**Kick-off: one-hand pruning shears**

Orchard and vineyard crews, and keen gardeners, need shears they can use all day on live wood, then service themselves. We plan to sell 40,000 a year. The factory cost should be no more than €12, packed.

**Cutting**
- Live stems up to 18 mm, with a clean cut and no crushing of the wood left on the plant.
- A hand gives about 200 N in steady work and 300 N at worst. Nothing may bend permanently at 300 N.
- The end of the cut must not jar the wrist.

**In the hand**
- Take a hand as 90 mm wide, gripping right at the handle ends, so its middle is 45 mm from them.
- Fully open, the grips span no more than 110 mm at the middle of the hand, measured over the outside.
- Closing them empty takes no more than 20 N there.
- They reopen by themselves when the hand relaxes.
- Mass: no more than 300 g.

**Carrying**
- Closed, they fit our existing belt pouch, which takes 250 mm in length and 70 mm in width.
- They can be locked closed, and released, with the thumb of the hand that holds them. No edge may be exposed while locked.
- They must be easy to find when dropped in grass.

**Conditions and service**
- Rain, sap, soil and grit; wiped and oiled by the user, not always on time.
- The cutting parts and whatever reopens the shears can be replaced with ordinary hand tools.

Processes and suppliers are open. Please come back with a layout, the sums behind it, and a verdict against each point above.

---

Positions are from the pivot axis: x to the right, y toward the tips. The two cutting plates slide on each other in the middle plane of the handles.

## What the hand and the stem ask for

**1. Two edges that pass, not an edge on an anvil.** An anvil squeezes the stem from both sides and bruises the wood left on the plant. A thin blade sliding past a hook leaves a clean face on the blade's side. The price is that the plates must be held together, so the pivot needs care.

**2. Leverage within the pouch.** The tips are 64 mm above the pivot and the handle ends 156 mm below, 219 mm in all. The hand's middle is then 110 mm from the pivot. A 20 mm stem fits 42 mm from it, so 200 N becomes 200 × 110 / 42 = 520 N at the stem. Handles 40 mm longer would give more, but 259 mm won't go into the pouch.

**3. Open 32°.** This takes a 20 mm stem and spans about 100 mm over the grips at the hand's middle. Opening 45° would take thicker wood, but spans about 120 mm, over the limit.

**4. Load cases.** At 300 N each lever carries 300 × 110 = 33 N m. Hard wood 20 mm from the pivot loads the bolt with 33,000 / 20 + 300 = 1,950 N.

## Flat steel plates in light handles

**5. Separate plates and handles.** One-piece steel levers have fewer joints, but a worn blade would scrap a handle. They are also too heavy: a 12 × 16 mm oval grip 100 mm long holds about 15 cm³, so steel instead of aluminium adds about 155 g to the pair. That breaks the 300 g limit.

**6. Aluminium 6061-T6 handles, not glass-filled polyamide.** The tang's torque, 300 × 75 = 22.5 N m, puts about 1,500 N on the seat's walls at a spacing of 15 mm. On a 3 mm plate edge bearing over some 8 mm that is 60 MPa, where damp polyamide creeps and the joint loosens. A solid grip this thick would also mould with voids.

**7. Seats take the torque.** Each tang has 0.05 mm of play in its seat. The screws have 0.1 mm round them in 5.2 mm holes, so the walls bear first. Screws alone would let the grip rattle by 1 mm or more each way at the hand.

**8. Blade: tool steel O1, 3 mm.** The bevel is ground at 23° on the rear only, and honed at 30°. The front stays flat to slide on the hook.

**9. Hook: 42CrMo4, 5 mm, thinning to about 3.3 mm at the tip.** Only its jaw is hardened, so the threads and the tang stay tough. The inner bend of the tang runs beside the lock's slot, so it has a 20 mm radius.

## Keeping the plates together

**10. The bolt sets, the nut holds.** An M8 × 1 bolt screws into the hook through the blade. A disc spring under its head presses the plates together with 64 N. The nut then jams the bolt against the hook, so the setting doesn't move as the blade turns. The ground journal has 0.04 mm of play.

The disc is 0.3 mm thick. From 0.75 mm free it is pressed to 0.35 mm: 4 × 226,000 × 0.3⁴ / (0.684 × 16²) × 1.52 = 64 N, and it is ordered to give no more than 80 N. The standard disc of this size, 0.4 mm thick, would press with 160 N. Friction would then be up to 0.4 N m greased and, taken as twice that, 0.8 N m dry, too much for the 0.5 N m that the coil spring gives when open. At 80 N the dry friction is 0.8 × 80 / 160 = 0.4 N m.

**11. A lock plate over the nut.** Its twelve-point hole and slotted ear fit the nut at any angle, one way up or the other. One M4 screw holds it.

## Reopening, stopping and locking

**12. A coil spring 35 mm from the pivot.** At 70 mm it would lie among the fingers and need about twice the stroke. The wire is 1.2 mm, the coil 14 mm outside with 7.5 active turns: 72,000 × 1.2⁴ / (8 × 12.8³ × 7.5) = 1.2 N/mm. From 49 mm free it is pressed to 16.5 mm closed, which gives 39 N, and to 35 mm open, which gives 16 N. The short closed length keeps the handle heads close enough for the pouch.

**13. A polyurethane buffer inside the coil.** The blade handle's peg meets it at the end of the cut. At 300 N it takes 33,000 / 35 = 940 N and should give about 1 mm. Metal meeting metal here would jar the wrist.

**14. One tongue for lock and opening stop.** A thumb button slides a tongue 4 mm along the hook. Forward, it stands beside a face on the blade's heel and keeps the jaws shut. Drawn back, it catches a shoulder on the heel at 32°. Both faces lie along the slide when they bear, so the load can't push the tongue out. A wave washer with 17 N on two rubbing faces gives roughly 3 to 7 N of drag, which holds the button at either end.

## Making 40,000 a year for €12

- **Plates:** each blanked from strip of one thickness. Forged blades with a bolster would cost more and gain nothing here. Faces and bevel are ground after hardening; both plates are nickel plated.
- **Handles:** drop forged, with 4° of draft from a flat parting in the middle plane. Milling the rounded grips from bar would take minutes each. Only seats, pockets, holes, clearances and the spring's peg are machined. Orange powder coat shows up in grass.
- **Pivot bolt, tang screws, button:** cold headed. One screw serves all four tang positions.
- **Lock plate:** pressed from 1.5 mm sheet. **Tongue:** pressed and sintered.
- **Spring:** coiled from stainless wire. **Buffer:** injection moulded.
- **Bought:** M8 × 1 thin nut, two M5 nuts, M4 × 6 screw, wave washer; the disc spring is made to order, as the standard one is too strong.

## Building a pair

1. Lay the washer in the hook's track, put the tongue on from behind and the button in from the front, and rivet them.
2. Grease the faces, lay the blade behind the hook, and screw in the bolt with its disc spring.
3. Set the bolt, hold it with its key and tighten the nut. Check that the plates rub lightly, then fit the lock plate and its screw.
4. Press the buffer into the hook handle. Seat the hook's tang and drive two screws from the front.
5. Seat the blade's tang, drop two nuts into the blade handle and drive two screws from behind. All screws get thread locker. Press each handle toward closing while tightening, so its seat already bears.
6. With the jaws open, push the spring onto the buffer's collar and squeeze it over the peg.
7. Check opening, lock and side play; make a test cut and oil.

## Verdict against the kick-off memo

| Target | Verdict |
|---|---|
| 18 mm stems | Met for size: 20 mm fits. Clean cut and effort at 200 N to be tested |
| No bending at 300 N | To be tested. The hook's tang has the least margin: an estimated 273 MPa at the hand's middle, and 376 MPa with the load 140 mm from the pivot, against a yield of about 420 |
| No jar | To be tested; the buffer is the only closing stop |
| Span up to 110 mm | Met: about 100 mm |
| Closing force up to 20 N | Met by sums, greased: 39 × 35 / 110 = 12 N, plus 1 to 2 N of estimated friction. Dry, that is up to 0.4 / 0.11 = 4 N, so 16 N in all |
| Reopens by itself | Not assured with a gummed pivot: see the end. Greased or dry, to be tested: the spring gives at least 0.5 N m against an estimated 0.1 to 0.2 greased and up to 0.4 dry |
| Up to 300 g | Met: 270 g |
| Pouch 250 × 70 mm | Met: 219 × 61 mm |
| Thumb lock, edge covered | Met by sums: with the lock's play of 0.7° taken up, about 0.7 mm of cover remains at the tip. Thumb effort to be tested |
| Easy to find | Met: orange handles |
| Ordinary tools | Met: a 9 mm socket, a 13 mm spanner, 2.5 and 4 mm hexagon keys, a screwdriver; the spring comes off by hand |
| Rain, sap, grit | To be tested |
| €12 | Not costed: pieces, assembly and packing must be priced at 40,000 a year before release. Strip blanks, forged handles, the shared screw and standard bought parts serve it |

Trade-offs I accept:
- Nothing is sealed, though the gummed pivot below may yet call for it.
- The spring is a wear part, with an estimated life of 100,000 to 300,000 full strokes.
- The disc spring goes flat after 0.05 mm. A thick stem that wedges the plates apart then loads the bolt's head directly.
- The lock is riveted to the hook, so the two are replaced together.

Still open:
- A gummed pivot may stop short of fully open until it is oiled, and users oil late. Before release its friction must be measured, and either the coil spring made strong enough to beat it within the 20 N for closing, or the pivot sealed. A dry one has little in hand, 0.4 N m of estimated friction against the coil spring's 0.5. Reopening dry, and the clean cut with the plates pressed this lightly, are still to be tested.

design.py (build123d, millimetres) builds the pieces and their assembly, and ends with product, the parts list, where each made piece names the folder of its shop programs. Its other words: bodies: what moves as one, the first standing still; joins: how the copies of a body hold; joints: a tree, each at 0 in the pose drawn; after: joints that move first; holds_by: the pair that keeps a setting, or hand, or load; flexible: thin and springy; stops: copies that meet at the end of a range; springs: their two ends; order: each copy with the way it comes from, and how far; show: about six seconds of the product at work; set: formed after fitting; bends: pressed aside as the other moves; yearly: how many are made in a year; spec: the ratings, loads, sizes and flows of such a product.

FILE: design.py
"""Bypass pruning shears, closed and locked. The pivot is the z axis, and the two plates rub at z = 0."""
import math
from itertools import accumulate

from build123d import *


def polar(radius, angle, aside=0, about=(0, 0)):
    """The point at radius along a ray, and aside to the left of it."""
    c, s = math.cos(math.radians(angle)), math.sin(math.radians(angle))
    return about[0] + radius * c - aside * s, about[1] + radius * s + aside * c


OPENING = 32  # degrees; the jaws take a 20 mm stem

# Thumb lock: it slides on a ray from the pivot; the places are radii, when locked
LOCK_ANGLE = -59
LOCK_TRAVEL = 4
BUTTON_AT, BUTTON_D, BUTTON_H = 18.8, 11.5, 3.8
RIDGES = [(BUTTON_D / 2, 1.4), (5.3, 1.8), (4.5, 1.4), (4.5, 2.4), (4.1, 2.7), (3.1, 2.2), (3.1, 3.3)]  # the button's rings, (r, height)
SLOT_W, SLOT_FROM, SLOT_TO = 4, 18.3, 28.5
TRACK_W, TRACK_DEPTH, TRACK_FROM, TRACK_TO = 12, 1, 17.5, 34
TONGUE_W, TONGUE_R, TONGUE_TAIL_R, TONGUE_FRONT, TONGUE_TAIL = 6.2, 1.6, 3, 7.5, 22
TONGUE_T, TONGUE_NOSE, TONGUE_STEP = 2.8, 9.7, 0.3  # the part that meets the blade; ahead of it a step clears the blade
CHANNEL_W, CHANNEL_DEPTH, CHANNEL_TO = 6.4, 2.5, TONGUE_TAIL + LOCK_TRAVEL  # behind the hook: it guides and stops the tongue
TONGUE = [(TONGUE_FRONT, -TONGUE_W / 2, TONGUE_R), (TONGUE_TAIL, -TONGUE_W / 2, TONGUE_TAIL_R),
          (TONGUE_TAIL, TONGUE_W / 2, TONGUE_TAIL_R), (TONGUE_FRONT, TONGUE_W / 2, TONGUE_R)]
CHANNEL = [(*polar(r, LOCK_ANGLE, side * CHANNEL_W / 2), corner) for r, side, corner in (
    (TONGUE_FRONT, 1, TONGUE_R), (CHANNEL_TO, 1, TONGUE_TAIL_R), (CHANNEL_TO, -1, TONGUE_TAIL_R), (TONGUE_FRONT, -1, TONGUE_R))]
SHANK_D, RIVET_D, RIVET_HOLE, RIVET_HEAD_D, RIVET_HEAD_H = 3.7, 2.8, 3, 4.2, 1.2
WASHER_D, WASHER_BORE, WASHER_H = 10, 4.3, 0.7
NOTCH_W, NOTCH_DEPTH, NOTCH_FROM, NOTCH_TO = 10, 5, 16, 22  # room for the tongue in the hook handle

# Pivot: the bolt screws into the hook and sets the disc spring, which presses the blade on the hook; the nut jams the bolt
PIVOT_THREAD, PIVOT_PITCH, PIVOT_NUT_AF, PIVOT_NUT_H, PIVOT_NUT_TURN = 8, 1, 13, 4, 3.5  # thin nut M8 x 1: ISO 8675, the fine-pitch ISO 4035
BORE_D, JOURNAL_D, JOURNAL_TO, BORE_CHAMFER = 8.1, 8.06, -0.2, 0.3
BOLT_HEAD_D, BOLT_HEAD_H, BOLT_HEAD_R, BOLT_ROOT_R, BOLT_KEY, BOLT_KEY_DEPTH = 17, 3, 1.5, 0.2, 4, 2.5
DISC_D, DISC_BORE, DISC_T, DISC_H = 16, 8.2, 0.3, 0.35  # 0.75 high when free: it presses with 64 N, so that a dry pivot can still reopen
GREASE_D, GREASE_DEPTH = 13, 1.2  # a pocket behind the hook, where the bolt's thread runs out
BOLT_TIP, BOLT_CHAMFER = 9.8, 1

# Lock plate: its slot lies a quarter of a notch off the star, so that, one way up or the other, it fits the nut at any angle.
# Outlines are corners (x, y, radius)
PLATE_R, PLATE_T, STAR_AF = 10.2, 1.5, 13.2
EAR_ANGLE, EAR_SPAN, EAR_R, EAR_SIDE, EAR_SLOT_W, EAR_SLOT_SPAN = 150, 69, 15.7, 11, 4.3, 7.5
PLATE_THREAD, PLATE_PITCH, PLATE_SCREW_L, PLATE_SCREW_R = 4, 0.7, 6, 11.6  # ISO 7380 M4 x 6
PLATE_SCREW_ANGLE = PIVOT_NUT_TURN + 4.75 * 30
PLATE_SCREW_AT = polar(PLATE_SCREW_R, PLATE_SCREW_ANGLE)
EAR_SLOT = [polar(PLATE_SCREW_R, PLATE_SCREW_ANGLE + way * EAR_SLOT_SPAN) for way in (-1, 1)]
EAR = [(*polar(PLATE_R, EAR_ANGLE - EAR_SPAN), 0), (*polar(PLATE_R, EAR_ANGLE - EAR_SPAN, EAR_SIDE), 3), (*polar(EAR_R, EAR_ANGLE), 12),
       (*polar(PLATE_R, EAR_ANGLE + EAR_SPAN, -EAR_SIDE), 3), (*polar(PLATE_R, EAR_ANGLE + EAR_SPAN), 0)]
STAR = [(*polar(STAR_AF / 2 / math.cos(math.radians(15 if a % 30 else 30)), PIVOT_NUT_TURN + a), 0.75) for a in range(0, 360, 15)]

# Tang screws and nuts
THREAD, PITCH = 5, 0.8
SCREW_L, SCREW_HOLE = 12, 5.2
SCREW_AF, SCREW_DOME_D, SCREW_RIM, SCREW_HEAD_H, SCREW_CHAMFER = 9, 10.6, 2, 3.6, 0.6
SCREW_SLOT_W, SCREW_SLOT_DEPTH = 1.2, 1.6
NUT_AF, NUT_H, NUT_TURN = 8, 4.7, 26  # ISO 4032 M5
NUT_POCKET_AF, NUT_POCKET_R = 8.3, 1  # the pockets' corners are round
HOOK_SCREWS = [polar(34.2, LOCK_ANGLE), (19, -44.2)]
BLADE_SCREWS = [(-17.8, -22.6), (-19, -37.5)]
NUT_POCKETS = [[(*polar(NUT_POCKET_AF / math.sqrt(3), NUT_TURN + a, 0, at), NUT_POCKET_R) for a in range(0, 360, 60)] for at in BLADE_SCREWS]

# Hook
HOOK_T = 5
HOOK_CHAMFER = 0.4
JAW_TIP, JAW_BOW, THROAT, HOOK_WAIST = (-15.9, 63.6), (-23.2, 41.8, 51), (-7.6, 9.2), (-2.8, -14.4)
HOOK_TANG = [(9, -27.5, 20), (14.2, -50, 6), (24.8, -50, 5.4)]
HOOK_SIDE = HOOK_TANG[-1][0]
JAW = [(2.2, 14.2, 2.5), (*THROAT, 9.2), JAW_BOW, (*JAW_TIP, 0.6)]  # the counter-edge
HOOK = [(-19.2, 63.6, 2.5), (-26.5, 50.5, 42), (-26, 18.5, 52), (-13.6, -0.8, 6), (-11.7, -12.2, 11), (*HOOK_WAIST, 2.5), *HOOK_TANG,
        (HOOK_SIDE, -30, 15), (10.6, 13.3, 11), *JAW]
SLOPE_ANGLE, SLOPE_LAND = 30, 1.3  # the slope along the jaw, off square, and the land under it
SLOPE = [(*JAW_TIP, 0), JAW_BOW, (*THROAT, 6), (-2, 20, 0), (-2, 66, 0)]
TAPER_FROM, TAPER_ANGLE = 46, 5.5  # the jaw thins toward its tip
SAP_CENTRE, SAP_R, SAP_FROM, SAP_TO = (31.8, 45.2), 54, 176, 211  # the sap groove leaves a land of 1.5 behind the counter-edge
SAP_W, SAP_DEPTH, SAP_CORNER = 3, 0.6, 0.5

# Blade
BLADE_T = 3
BEVELS = [(23, 0.1), (30, 0.01)]  # (angle, land): ground, then honed
EDGE_CENTRE, EDGE_R, EDGE_FROM, EDGE_TO = (26.7, 44), 48, 159, 220  # the edge's arc, which ends behind the hook's
EDGE_SPAN = (EDGE_TO - EDGE_FROM) / 2
RUN_OUT_R, NECK_R = 3, 6  # at the heel the bevel runs out round a radius, and the edge curves into the neck
RUN_OUT = polar(EDGE_R + RUN_OUT_R, EDGE_TO, 0, EDGE_CENTRE)
HEEL_R, SHOULDER_R, LOCK_ROOT, LOCK_FACE = 12.8, 17, TONGUE_NOSE - 0.8, TONGUE_W / 2 + 0.02
BLADE_TIP, BLADE_WAIST, BLADE_NOTCH = (-15.7, 63.6), (-13, 2), polar(LOCK_ROOT, LOCK_ANGLE, -2.4)
BLADE_TANG = [(-24.2, -21, 10), (-25.8, -43.8, 6.2), (-12.9, -44.6, 6.2), (-12.6, -28.1, 5)]
BLADE = [(*BLADE_TIP, 0.8), (*polar(EDGE_R, EDGE_FROM, -0.5, EDGE_CENTRE), 0.8),
         (*polar(EDGE_R / math.cos(math.radians(EDGE_SPAN)), EDGE_FROM + EDGE_SPAN, 0, EDGE_CENTRE), EDGE_R),
         (*polar(EDGE_R, EDGE_TO, 6, EDGE_CENTRE), NECK_R), (*BLADE_WAIST, 10), *BLADE_TANG, (*BLADE_NOTCH, 1.5),
         *[(*polar(r, LOCK_ANGLE, LOCK_FACE), 0.6) for r in (LOCK_ROOT, HEEL_R)],  # lock face
         *[(*polar(r, LOCK_ANGLE + OPENING, TONGUE_W / 2), 0.6) for r in (HEEL_R, SHOULDER_R)],  # opening stop
         (12, 9.8, 15), (-2, 33.2, 200)]

# Handles: (x, y) round the parting line from the nose, each with the (x, y) of the crown above it
HANDLE_T, DRAFT = 18, 4
GRIP_FROM, GRIP_TAPER = -56, 0.02  # the grips thin toward their ends
FLANK = [(math.sin(0.15 * k) / math.sin(1.5), (k / 10) ** 2.4) for k in range(11)]  # share of the height, share of the way in
BLADE_HANDLE = [
    (-19, -11.8, -18.3, -15), (-22.6, -13.2, -20.3, -16), (-25.6, -19, -22, -20.5), (-29.4, -28, -25.2, -29), (-31.6, -36.8, -27, -37),
    (-29.3, -45.6, -25, -45), (-25.9, -58, -21.5, -57.5), (-23, -75.5, -18.8, -75), (-22.5, -95, -18.5, -95), (-24, -115.5, -20.5, -115.5),
    (-27.4, -135.5, -24.3, -135.5), (-30.2, -147, -27.3, -146), (-30.7, -152.3, -28.2, -149.8), (-27.6, -155, -27.2, -151.2),
    (-24.8, -153, -26, -150.2), (-22.6, -146, -24.6, -145.5), (-16.4, -125, -19, -125), (-12.4, -105, -15.2, -105), (-11, -85, -13.5, -85),
    (-11, -66, -13.5, -66), (-9.9, -51, -12.4, -51), (-8.7, -37, -11.2, -37), (-8.9, -24.5, -11.2, -25.5), (-11.5, -18.3, -13.4, -20),
    (-15, -13.3, -16.2, -16)]
HOOK_HANDLE = [
    (4.5, -22.8, 5.6, -26), (2.2, -26.5, 4.3, -28), (0.8, -36, 3, -36), (-0.1, -51, 2.1, -51), (-0.7, -66.5, 1.8, -66.5),
    (0.9, -77.5, 3.3, -77), (4, -88, 6.4, -87.5), (4.9, -104, 7.4, -104), (4.8, -123, 7.3, -123), (3.2, -140, 5.9, -140),
    (2.7, -148.5, 5.6, -147), (4.3, -153.7, 6.3, -150.8), (7.5, -155.6, 7.7, -151.8), (11.2, -151.7, 9.2, -149.5), (14, -143, 10.8, -142.5),
    (16.6, -123.5, 12.3, -123.5), (17.3, -104, 12, -104), (15.3, -85, 9.5, -85), (13.1, -72, 5.8, -72), (12.7, -64, 4.8, -62),
    (15.5, -58, 7.5, -54.8), (21, -54.4, 14, -51.5), (26.6, -51, 21, -49.5), (29, -44, 24, -44), (27, -35, 22.5, -35),
    (22.7, -22.5, 19.8, -27), (19.8, -16.8, 18.3, -24.5), (16.5, -19, 16.3, -25), (12.5, -21.7, 12.5, -26), (8, -23, 8.5, -26)]
SCOOP_AT, SCOOP_RIM, SCOOP_R = (18.5, -65), 14.5, 28  # the finger hollow under the hook handle's shoulder; the same behind
SEAT_PLAY, SEAT_WALL = 0.05, 6  # round each tang, so that the walls take the torque; height of the wall under the hook seat's sloped rim
SOCKET_D = 14.5  # room for a 9 mm socket round the heads of the blade's screws
HOOK_SEAT = [(*HOOK_WAIST, 0), *HOOK_TANG, (HOOK_SIDE, -31.5, 2.5), (38, -31.5, 0), (38, -16, 0)]
BLADE_SEAT = [(*BLADE_WAIST, 0), *BLADE_TANG, (*BLADE_NOTCH, 0)]

# Spring, peg and buffer, on one axis across the handles
SPRING_Y, SPRING_FROM, SPRING_TO = -35, -10, 6.5
SPRING_D, SPRING_WIRE, SPRING_COILS = 14, 1.2, 7.5  # the end coil is as wide as the rest
SPRING_FREE = 49
PEG_D, PEG_TO, PEG_CHAMFER, LAND_D = 10, -1, 0.5, 16
POCKET_D, PLUG_HOLE, PLUG_DEPTH = 15, 6, 2.5
BUFFER_D, BUFFER_R, BUFFER_VENT, PLUG_D, PLUG_L = 10, 0.6, 2, 6.3, 2.3  # the buffer's plug is pressed into the pocket's floor
COLLAR_D, COLLAR_H = 11.8, 1.5  # the spring's end coil grips this collar of the buffer
BUFFER_GIVE = 1.05  # under 300 N at the grips; the buffer, 55 Shore D, is the only closing stop
OVERTRAVEL = math.degrees(BUFFER_GIVE / -SPRING_Y)

BUTTON_Z = HOOK_T - TRACK_DEPTH + WASHER_H
BOLT_SEAT = -BLADE_T - DISC_H
STANDING = (Align.CENTER, Align.CENTER, Align.MIN)
HANGING = (Align.CENTER, Align.CENTER, Align.MAX)


def across(x):
    """The plane square to the spring's axis at x."""
    return Plane((x, SPRING_Y, 0), x_dir=(0, 1, 0), z_dir=(1, 0, 0))


def outline(corners, play=0):
    """A face from corners (x, y, radius), wider all round by play."""
    with BuildSketch(mode=Mode.PRIVATE) as sketch:
        with BuildLine():
            FilletPolyline([c[:2] for c in corners], radius=[c[2] for c in corners], close=True)
        make_face()
        if play:
            offset(amount=play, kind=Kind.INTERSECTION)
    return sketch.face()


def flared(face, bottom, top):
    """A pocket with sloped walls, which has that face as its floor."""
    return Solid.extrude_taper(Pos(0, 0, bottom) * face, (0, 0, top - bottom), -SLOPE_ANGLE)


def lock_slot(start, end, width):
    with Locations(polar((start + end) / 2, LOCK_ANGLE)):
        return SlotCenterToCenter(end - start, width, rotation=LOCK_ANGLE)


def forging(points):
    """A handle as forged: drafted, rounded flanks rise both ways from the parting line to the crowns."""
    run = [0, *accumulate(math.dist(a[:2], b[:2]) for a, b in zip(points, points[1:] + points[:1]))]
    tail = points.index(min(points, key=lambda p: p[1]))
    levels = []
    for rise, share in FLANK:
        ring = []
        for x, y, crown_x, crown_y in points:
            inward = Vector(crown_x - x, crown_y - y)
            lean = HANDLE_T / 2 * math.tan(math.radians(DRAFT)) / inward.length
            p = Vector(x, y) + inward * (lean * rise + (1 - lean) * share)
            ring.append(Vector(p.X, p.Y, rise * (HANDLE_T / 2 + GRIP_TAPER * (p.Y - GRIP_FROM))))
        nose_way, tail_way = (ring[i + 1] - ring[i - 1] for i in (0, tail))
        levels.append(Wire([Edge.make_spline(ring[:tail + 1], [nose_way / 8, tail_way / 7], parameters=run[:tail + 1], scale=False),
                            Edge.make_spline(ring[tail:] + ring[:1], [tail_way / 8, nose_way / 9], parameters=run[tail:], scale=False)]))
    with BuildPart(mode=Mode.PRIVATE) as body:
        add(Solid.make_loft(levels))
        split(bisect_by=Plane.XY.offset(HANDLE_T / 2), keep=Keep.BOTTOM)  # the flat of the head
        mirror(about=Plane.XY)
    return body.part


def hook_forging():
    with BuildPart(mode=Mode.PRIVATE) as body:
        add(forging(HOOK_HANDLE))
        with Locations([(*SCOOP_AT, side * (HANDLE_T / 2 + math.sqrt(SCOOP_R ** 2 - SCOOP_RIM ** 2))) for side in (1, -1)]):
            Sphere(SCOOP_R, rotation=(0, 90, 0), mode=Mode.SUBTRACT)
    return body.part


def make_hook():
    with BuildPart(mode=Mode.PRIVATE) as sap_groove:
        with BuildSketch():
            SlotArc(Edge.make_circle(SAP_R, Plane(SAP_CENTRE), SAP_FROM, SAP_TO), SAP_W)
        extrude(amount=SAP_DEPTH)
        fillet(edges().group_by(Axis.Z)[-1], SAP_CORNER)
    with BuildPart() as hook:
        extrude(outline(HOOK), HOOK_T)
        chamfer(faces().sort_by(Axis.Z)[-1].edges(), HOOK_CHAMFER)
        with BuildSketch():
            Circle(PIVOT_THREAD / 2)
            lock_slot(SLOT_FROM, SLOT_TO, SLOT_W)
            with Locations(HOOK_SCREWS):
                Circle(SCREW_HOLE / 2)
            with Locations(PLATE_SCREW_AT):
                Circle(PLATE_THREAD / 2)
        extrude(amount=HOOK_T, mode=Mode.SUBTRACT)
        with BuildSketch(Plane.XY.offset(HOOK_T)):
            lock_slot(TRACK_FROM, TRACK_TO, TRACK_W)
        extrude(amount=-TRACK_DEPTH, mode=Mode.SUBTRACT)
        extrude(outline(CHANNEL), CHANNEL_DEPTH, dir=(0, 0, 1), mode=Mode.SUBTRACT)
        Cylinder(GREASE_D / 2, GREASE_DEPTH, align=STANDING, mode=Mode.SUBTRACT)
        add(sap_groove, mode=Mode.SUBTRACT)
        add(flared(outline(SLOPE), SLOPE_LAND, HOOK_T + 1), mode=Mode.SUBTRACT)
        split(bisect_by=Plane((0, TAPER_FROM, HOOK_T), z_dir=(0, *polar(1, 90 - TAPER_ANGLE))), keep=Keep.BOTTOM)
    return hook.part


def bevel(angle, land):
    """What the wheel takes off the blade: a slope along the edge from past the tip, and a cone where it runs out."""
    width = BLADE_T / math.tan(math.radians(angle))
    with BuildPart(mode=Mode.PRIVATE) as wheel:
        with BuildSketch(Plane((*RUN_OUT, -land), x_dir=polar(-1, EDGE_TO), z_dir=polar(1, EDGE_TO + 90))) as slope:
            Polygon((0, -BLADE_T), (RUN_OUT_R + width, -BLADE_T), (RUN_OUT_R, 0), (0, RUN_OUT_R * BLADE_T / width), align=None)
        revolve(axis=Axis(EDGE_CENTRE, (0, 0, -1)), revolution_arc=EDGE_TO - EDGE_FROM + 5)
        revolve(slope.sketch, Axis(RUN_OUT, (0, 0, -1)), 180)
    return wheel.part


def make_blade():
    with BuildPart() as blade:
        with BuildSketch():
            add(outline(BLADE))
            Circle(BORE_D / 2, mode=Mode.SUBTRACT)
            with Locations(BLADE_SCREWS):
                Circle(SCREW_HOLE / 2, mode=Mode.SUBTRACT)
        extrude(amount=-BLADE_T)
        chamfer(edges().filter_by(GeomType.CIRCLE).sort_by_distance((0, 0, -BLADE_T))[0], BORE_CHAMFER)
        for angle, land in BEVELS:
            add(bevel(angle, land), mode=Mode.SUBTRACT)
    return blade.part


def make_blade_handle():
    with BuildPart() as handle:
        add(forging(BLADE_HANDLE))
        extrude(outline(BLADE_SEAT, SEAT_PLAY), -HANDLE_T, mode=Mode.SUBTRACT)
        with Locations([(*at, -BLADE_T) for at in BLADE_SCREWS]):
            Cylinder(SOCKET_D / 2, HANDLE_T, align=HANGING, mode=Mode.SUBTRACT)
        with BuildSketch(Plane.XY.offset(HANDLE_T / 2)):
            add([outline(pocket) for pocket in NUT_POCKETS])
        extrude(amount=-NUT_H, mode=Mode.SUBTRACT)
        with Locations(BLADE_SCREWS):
            Hole(SCREW_HOLE / 2)
        with Locations(across(SPRING_FROM)):
            Cylinder(LAND_D / 2, PEG_TO - SPRING_FROM, align=STANDING, mode=Mode.SUBTRACT)
            Cylinder(PEG_D / 2, PEG_TO - SPRING_FROM, align=STANDING)
        chamfer(faces().sort_by(Axis.X)[-1].edges(), PEG_CHAMFER)
    return handle.part


def make_hook_handle():
    seat = outline(HOOK_SEAT, SEAT_PLAY)
    with BuildPart() as handle:
        add(hook_forging())
        extrude(seat, SEAT_WALL, mode=Mode.SUBTRACT)
        add(flared(seat, SEAT_WALL, HANDLE_T / 2 + 0.5), mode=Mode.SUBTRACT)
        with BuildSketch():
            lock_slot(NOTCH_FROM, NOTCH_TO, NOTCH_W)
        extrude(amount=-NOTCH_DEPTH, mode=Mode.SUBTRACT)
        with Locations(HOOK_SCREWS):
            Hole(THREAD / 2)  # tapped through
        with Locations(across(SPRING_TO)):
            Cylinder(POCKET_D / 2, SPRING_TO - SPRING_FROM, align=HANGING, mode=Mode.SUBTRACT)
            Cylinder(PLUG_HOLE / 2, PLUG_DEPTH, align=STANDING, mode=Mode.SUBTRACT)
    return handle.part


def make_pivot_bolt():
    with BuildPart() as bolt:
        with Locations((0, 0, BOLT_SEAT)):
            Cylinder(BOLT_HEAD_D / 2, BOLT_HEAD_H, align=HANGING)
            Cylinder(JOURNAL_D / 2, JOURNAL_TO - BOLT_SEAT, align=STANDING)
        fillet(edges().sort_by_distance((0, 0, BOLT_SEAT)).filter_by(GeomType.CIRCLE)[0], BOLT_ROOT_R)
        fillet(edges().sort_by(Axis.Z)[0], BOLT_HEAD_R)
        with Locations((0, 0, JOURNAL_TO)):
            Cylinder(PIVOT_THREAD / 2, BOLT_TIP - JOURNAL_TO, align=STANDING)
        chamfer(edges().sort_by(Axis.Z)[-1], BOLT_CHAMFER)
        with BuildSketch(Plane.XY.offset(BOLT_SEAT - BOLT_HEAD_H)):
            RegularPolygon(BOLT_KEY / 2, 6, major_radius=False)
        extrude(amount=BOLT_KEY_DEPTH, mode=Mode.SUBTRACT)
    return bolt.part

def make_tang_screw():
    top, rim = (0, SCREW_HEAD_H), (SCREW_DOME_D / 2, SCREW_RIM)
    with BuildPart() as screw:
        with BuildSketch(Plane.XZ):
            with BuildLine():
                Polyline(top, (0, -SCREW_L), (THREAD / 2, -SCREW_L), (THREAD / 2, 0), (SCREW_DOME_D / 2, 0), rim)
                TangentArc(top, rim, tangent=(1, 0))
            make_face()
        revolve(axis=Axis.Z)
        chamfer(edges().sort_by(Axis.Z)[0], SCREW_CHAMFER)
        with BuildSketch():
            RegularPolygon(SCREW_AF / 2, 6, major_radius=False, rotation=30)
        extrude(amount=SCREW_L, both=True, mode=Mode.INTERSECT)
        with Locations((0, 0, SCREW_HEAD_H - SCREW_SLOT_DEPTH)):
            Box(SCREW_DOME_D, SCREW_SLOT_W, SCREW_HEAD_H, align=STANDING, mode=Mode.SUBTRACT)
    return screw.part


def make_lock_plate():
    with BuildPart() as plate:
        with BuildSketch():
            Circle(PLATE_R)
            add(outline(EAR))
            add(outline(STAR), mode=Mode.SUBTRACT)
            SlotCenterPoint((Vector(EAR_SLOT[0]) + EAR_SLOT[1]) / 2, EAR_SLOT[1], EAR_SLOT_W, mode=Mode.SUBTRACT)
        extrude(amount=PLATE_T)
    return plate.part

def make_lock_button(riveted=True):
    top, rings = (0, BUTTON_Z + BUTTON_H), [(r, BUTTON_Z + h) for r, h in RIDGES]
    head_d = RIVET_HEAD_D if riveted else RIVET_D
    with BuildPart() as button:
        with BuildSketch(Plane.XZ):
            with BuildLine():
                Polyline(top, (0, CHANNEL_DEPTH), (SHANK_D / 2, CHANNEL_DEPTH), (SHANK_D / 2, BUTTON_Z), (BUTTON_D / 2, BUTTON_Z), *rings)
                TangentArc(top, rings[-1], tangent=(1, 0))
            make_face()
        revolve(axis=Axis.Z)
        with Locations((0, 0, -TONGUE_T)):
            Cylinder(RIVET_D / 2, TONGUE_T + CHANNEL_DEPTH, align=STANDING)
            Cylinder(head_d / 2, RIVET_HEAD_H * (RIVET_HEAD_D / head_d) ** 2, align=HANGING)
    return button.part


def make_lock_tongue():
    with BuildPart() as tongue:
        with BuildSketch(Plane.XY.offset(-TONGUE_T)):
            add(outline(TONGUE))
            with Locations((BUTTON_AT, 0)):
                Circle(RIVET_HOLE / 2, mode=Mode.SUBTRACT)
        extrude(amount=TONGUE_T + CHANNEL_DEPTH)
        with Locations((0, 0, TONGUE_STEP)):
            Box(2 * TONGUE_NOSE, 2 * TONGUE_W, 2 * TONGUE_T, align=HANGING, mode=Mode.SUBTRACT)
    return tongue.part


def make_buffer():
    with BuildPart() as buffer:
        Cylinder(BUFFER_D / 2, SPRING_TO - PEG_TO, align=STANDING)
        Cylinder(PLUG_D / 2, PLUG_L, align=HANGING)
        rims = edges().filter_by(GeomType.CIRCLE).sort_by(Axis.Z)
        fillet([rims[0], rims[-1]], BUFFER_R)
        Cylinder(COLLAR_D / 2, COLLAR_H, align=STANDING)
        fillet(edges().filter_by(GeomType.CIRCLE).sort_by_distance((COLLAR_D / 2, 0, COLLAR_H))[0], BUFFER_R)
        Hole(BUFFER_VENT / 2)
    return buffer.part


def make_disc_spring():
    with BuildPart() as disc:
        with BuildSketch(Plane.XZ):
            Polygon((DISC_BORE / 2, 0), (DISC_D / 2, DISC_H - DISC_T), (DISC_D / 2, DISC_H), (DISC_BORE / 2, DISC_T), align=None)
        revolve(axis=Axis.Z)
    return disc.part


def make_ring(outside, bore, height):
    with BuildPart() as ring:
        Cylinder(outside / 2, height, align=STANDING)
        Hole(bore / 2)
    return ring.part


def make_spring():
    return make_ring(SPRING_D, SPRING_D - 2 * SPRING_WIRE, SPRING_TO - SPRING_FROM)


def make_nut(thread, across_flats, height):
    with BuildPart() as nut:
        Cylinder(across_flats * 0.6, height, align=STANDING)
        chamfer(edges().filter_by(GeomType.CIRCLE), across_flats * 0.1)
        with BuildSketch():
            RegularPolygon(across_flats / 2, 6, major_radius=False)
        extrude(amount=height, mode=Mode.INTERSECT)
        with Locations((0, 0, height)):
            CounterSinkHole(thread / 2, thread * 0.56, counter_sink_angle=120)
    return nut.part


def make_plate_screw(head_d=7.6, head_h=2.2, key=2.5):
    with BuildPart() as screw:
        with BuildSketch(Plane.XZ):
            with BuildLine():
                side = Polyline((1.6, head_h), (0, head_h), (0, 0), (head_d / 2, 0), (head_d / 2, 0.35))
                RadiusArc(side @ 0, side @ 1, 4.4)
            make_face()
        revolve(axis=Axis.Z)
        Cylinder(PLATE_THREAD / 2, PLATE_SCREW_L, align=HANGING)
        with BuildSketch(Plane.XY.offset(head_h)):
            RegularPolygon(key / 2, 6, major_radius=False)
        extrude(amount=-1.5, mode=Mode.SUBTRACT)
    return screw.part


Z0 = HANDLE_T / 2

if __name__ == "__main__":
    pivot = Pos(0, 0, Z0)
    lock = pivot * Rot(0, 0, LOCK_ANGLE)
    tang_screw, tang_nut = make_tang_screw(), make_nut(THREAD, NUT_AF, NUT_H)
    assembly = Compound(children=[
        pivot * make_hook(),  # Hook-1
        pivot * make_blade(),  # Blade-1
        pivot * make_hook_handle(),  # Hook handle-1
        pivot * make_blade_handle(),  # Blade handle-1
        pivot * make_pivot_bolt(),  # Pivot bolt-1
        pivot * Pos(0, 0, BOLT_SEAT) * make_disc_spring(),  # Disc spring-1
        pivot * Pos(0, 0, HOOK_T) * Rot(0, 0, PIVOT_NUT_TURN) * make_nut(PIVOT_THREAD, PIVOT_NUT_AF, PIVOT_NUT_H),  # Pivot nut-1
        pivot * Pos(0, 0, HOOK_T) * make_lock_plate(),  # Lock plate-1
        pivot * Pos(*PLATE_SCREW_AT, HOOK_T + PLATE_T) * make_plate_screw(),  # Plate screw-1
        pivot * Pos(*HOOK_SCREWS[0], HOOK_T - TRACK_DEPTH) * Rot(0, 0, 45) * tang_screw,  # Tang screw-1
        pivot * Pos(*HOOK_SCREWS[1], HOOK_T) * Rot(0, 0, 100) * tang_screw,  # Tang screw-2
        *[pivot * Pos(*at, -BLADE_T) * Rot(180, 0, 0) * tang_screw for at in BLADE_SCREWS],  # Tang screw
        *[pivot * Pos(*at, HANDLE_T / 2 - NUT_H) * Rot(0, 0, NUT_TURN) * tang_nut for at in BLADE_SCREWS],  # Tang nut
        lock * Pos(BUTTON_AT, 0) * make_lock_button(),  # Lock button-1
        lock * make_lock_tongue(),  # Lock tongue-1
        lock * Pos(BUTTON_AT, 0, HOOK_T - TRACK_DEPTH) * make_ring(WASHER_D, WASHER_BORE, WASHER_H),  # Wave washer-1
        pivot * across(SPRING_FROM).location * make_spring(),  # Spring-1
        pivot * across(SPRING_TO).location * Rot(180, 0, 0) * make_buffer(),  # Buffer-1
    ])

product = {
    "name": "Bypass pruning shears",
    "yearly": 40000,
    "pieces": {
        "Hook": {"folder": "hook", "material": "alloy steel 42CrMo4", "finish": "#b9c0c6 matt nickel",
                 "threads": [{"male": False, "d": PLATE_THREAD, "pitch": PLATE_PITCH, "from": [*PLATE_SCREW_AT, 0], "to": [*PLATE_SCREW_AT, HOOK_T]},
                             {"male": False, "d": PIVOT_THREAD, "pitch": PIVOT_PITCH, "from": [0, 0, GREASE_DEPTH], "to": [0, 0, HOOK_T]}]},
        "Blade": {"folder": "blade", "material": "tool steel O1", "finish": "#a0abb2 matt nickel"},
        "Hook handle": {"folder": "hook_handle", "material": "aluminium 6061-T6", "finish": "#fa5f0f paint",
                        "threads": [{"male": False, "d": THREAD, "pitch": PITCH, "from": [*at, 0], "to": [*at, -HANDLE_T / 2]} for at in HOOK_SCREWS]},
        "Blade handle": {"folder": "blade_handle", "material": "aluminium 6061-T6", "finish": "#fa5f0f paint"},
        "Pivot bolt": {"folder": "pivot_bolt", "material": "case-hardening steel 16MnCr5", "finish": "blackened steel",
                       "threads": [{"male": True, "d": PIVOT_THREAD, "pitch": PIVOT_PITCH, "from": [0, 0, JOURNAL_TO + PIVOT_PITCH / 2], "to": [0, 0, BOLT_TIP]}]},
        "Tang screw": {"folder": "tang_screw", "material": "bolt steel 23MnB4", "finish": "blackened steel",
                       "threads": [{"male": True, "d": THREAD, "pitch": PITCH, "from": [0, 0, -PITCH], "to": [0, 0, -SCREW_L]}]},
        "Lock plate": {"folder": "lock_plate", "material": "steel DC01", "finish": "blackened steel"},
        "Lock button": {"folder": "lock_button", "material": "cold-heading steel C10C", "finish": "blackened steel", "set": True},
        "Lock tongue": {"folder": "lock_tongue", "material": "sintered steel", "finish": "blackened steel"},
        "Spring": {"folder": "spring", "material": "stainless spring steel 301", "finish": "stainless steel"},
        "Buffer": {"folder": "buffer", "material": "TPU", "finish": "black rubber"},
        "Pivot nut": {"bought": "ISO4035 M8x1", "finish": "blackened steel"},
        "Disc spring": {"bought": "disc spring 16 x 8.2 x 0.3, 0.75 high when free, fitted at 64 N, 80 N at most", "material": "spring steel", "finish": "blackened steel", "grams": 0.35,
                        "flexible": True},
        "Tang nut": {"bought": "ISO4032 M5", "finish": "blackened steel"},
        "Plate screw": {"bought": "ISO7380 M4x6", "finish": "blackened steel"},
        "Wave washer": {"bought": "wave spring washer 4.3 x 10 x 0.2, 17 N", "material": "spring steel", "finish": "blackened steel", "grams": 0.1},
    },
    "bodies": {
        "hook": ["Hook-1", "Hook handle-1"],
        "blade": ["Blade-1", "Blade handle-1", "Tang screw-3", "Tang screw-4", "Tang nut-1", "Tang nut-2"],
        "lock": ["Lock button-1", "Lock tongue-1", "Wave washer-1"],
    },
    "joins": [["Lock button-1", "Lock tongue-1", "stake"], ["Buffer-1", "Hook handle-1", "press"], ["Spring-1", "Buffer-1", "press"]],
    "joints": [
        {"name": "lock", "type": "slide", "on": "hook", "moves": "lock", "at": [*polar(BUTTON_AT, LOCK_ANGLE), Z0], "axis": [*polar(1, LOCK_ANGLE), 0],
         "range": [0, LOCK_TRAVEL], "holds_by": ["Wave washer-1", "Hook-1"]},
        {"name": "open", "type": "hinge", "on": "hook", "moves": "blade", "at": [0, 0, Z0], "axis": [0, 0, -1],
         "range": [-OVERTRAVEL, OPENING], "after": {"lock": LOCK_TRAVEL}},
    ],
    "stops": [
        {"joint": "lock", "at": 0, "between": ["Lock tongue-1", "Hook-1"]},
        {"joint": "lock", "at": LOCK_TRAVEL, "between": ["Lock tongue-1", "Hook-1"]},
        {"joint": "open", "at": -OVERTRAVEL, "between": ["Blade handle-1", "Buffer-1"]},
        {"joint": "open", "at": OPENING, "between": ["Blade-1", "Lock tongue-1"]},
    ],
    "bends": [["Buffer-1", "Blade handle-1"]],
    "springs": [{"copy": "Spring-1", "from": ["blade", [SPRING_FROM, SPRING_Y, Z0]], "to": ["hook", [SPRING_TO, SPRING_Y, Z0]]}],
    "order": [
        {"put": ["Hook-1"]},
        {"put": ["Wave washer-1"], "from": [0, 0, 1], "travel": 10},
        {"put": ["Lock tongue-1"], "from": [0, 0, -1], "travel": 10},
        {"put": ["Lock button-1"], "from": [0, 0, 1], "travel": 15},
        {"put": ["Blade-1"], "from": [0, 0, -1], "travel": 15},
        {"put": ["Disc spring-1"], "from": [0, 0, -1], "travel": 15},
        {"put": ["Pivot bolt-1"], "from": [0, 0, -1], "travel": 20},
        {"put": ["Pivot nut-1"], "from": [0, 0, 1], "travel": 10},
        {"put": ["Lock plate-1"], "from": [0, 0, 1], "travel": 10},
        {"put": ["Plate screw-1"], "from": [0, 0, 1], "travel": 12},
        {"group": "hook grip", "steps": [{"put": ["Hook handle-1"]}, {"put": ["Buffer-1"], "from": [-1, 0, 0], "travel": 15}]},
        {"put": ["@hook grip"], "from": [0, 0, -1], "travel": 25},
        {"put": ["Tang screw-1", "Tang screw-2"], "from": [0, 0, 1], "travel": 20},
        {"put": ["Blade handle-1"], "from": [0, 0, 1], "travel": 25},
        {"put": ["Tang nut-1", "Tang nut-2"], "from": [0, 0, 1], "travel": 10},
        {"put": ["Tang screw-3", "Tang screw-4"], "from": [0, 0, -1], "travel": 20},
        {"put": ["Spring-1"], "from": [0, 0, 1], "travel": 25},  # with the jaws open: pushed onto the buffer, then squeezed over the peg
    ],
    "spec": {"size": [220, 60, 18.8], "grams": 270,
             "loads": [{"on": "Blade handle-1", "newtons": 300, "way": [1, 0, 0], "at": [-24, -110, Z0]}, {"joint": "open", "newtons": 300}]},
    "show": [
        {"move": {"lock": LOCK_TRAVEL}, "seconds": 0.7},
        {"move": {"open": OPENING}, "seconds": 1}, {"move": {"open": 0}, "seconds": 1.2},
        {"move": {"open": OPENING}, "seconds": 1}, {"move": {"open": 0}, "seconds": 1.2},
        {"move": {"lock": 0}, "seconds": 0.7},
    ],
}
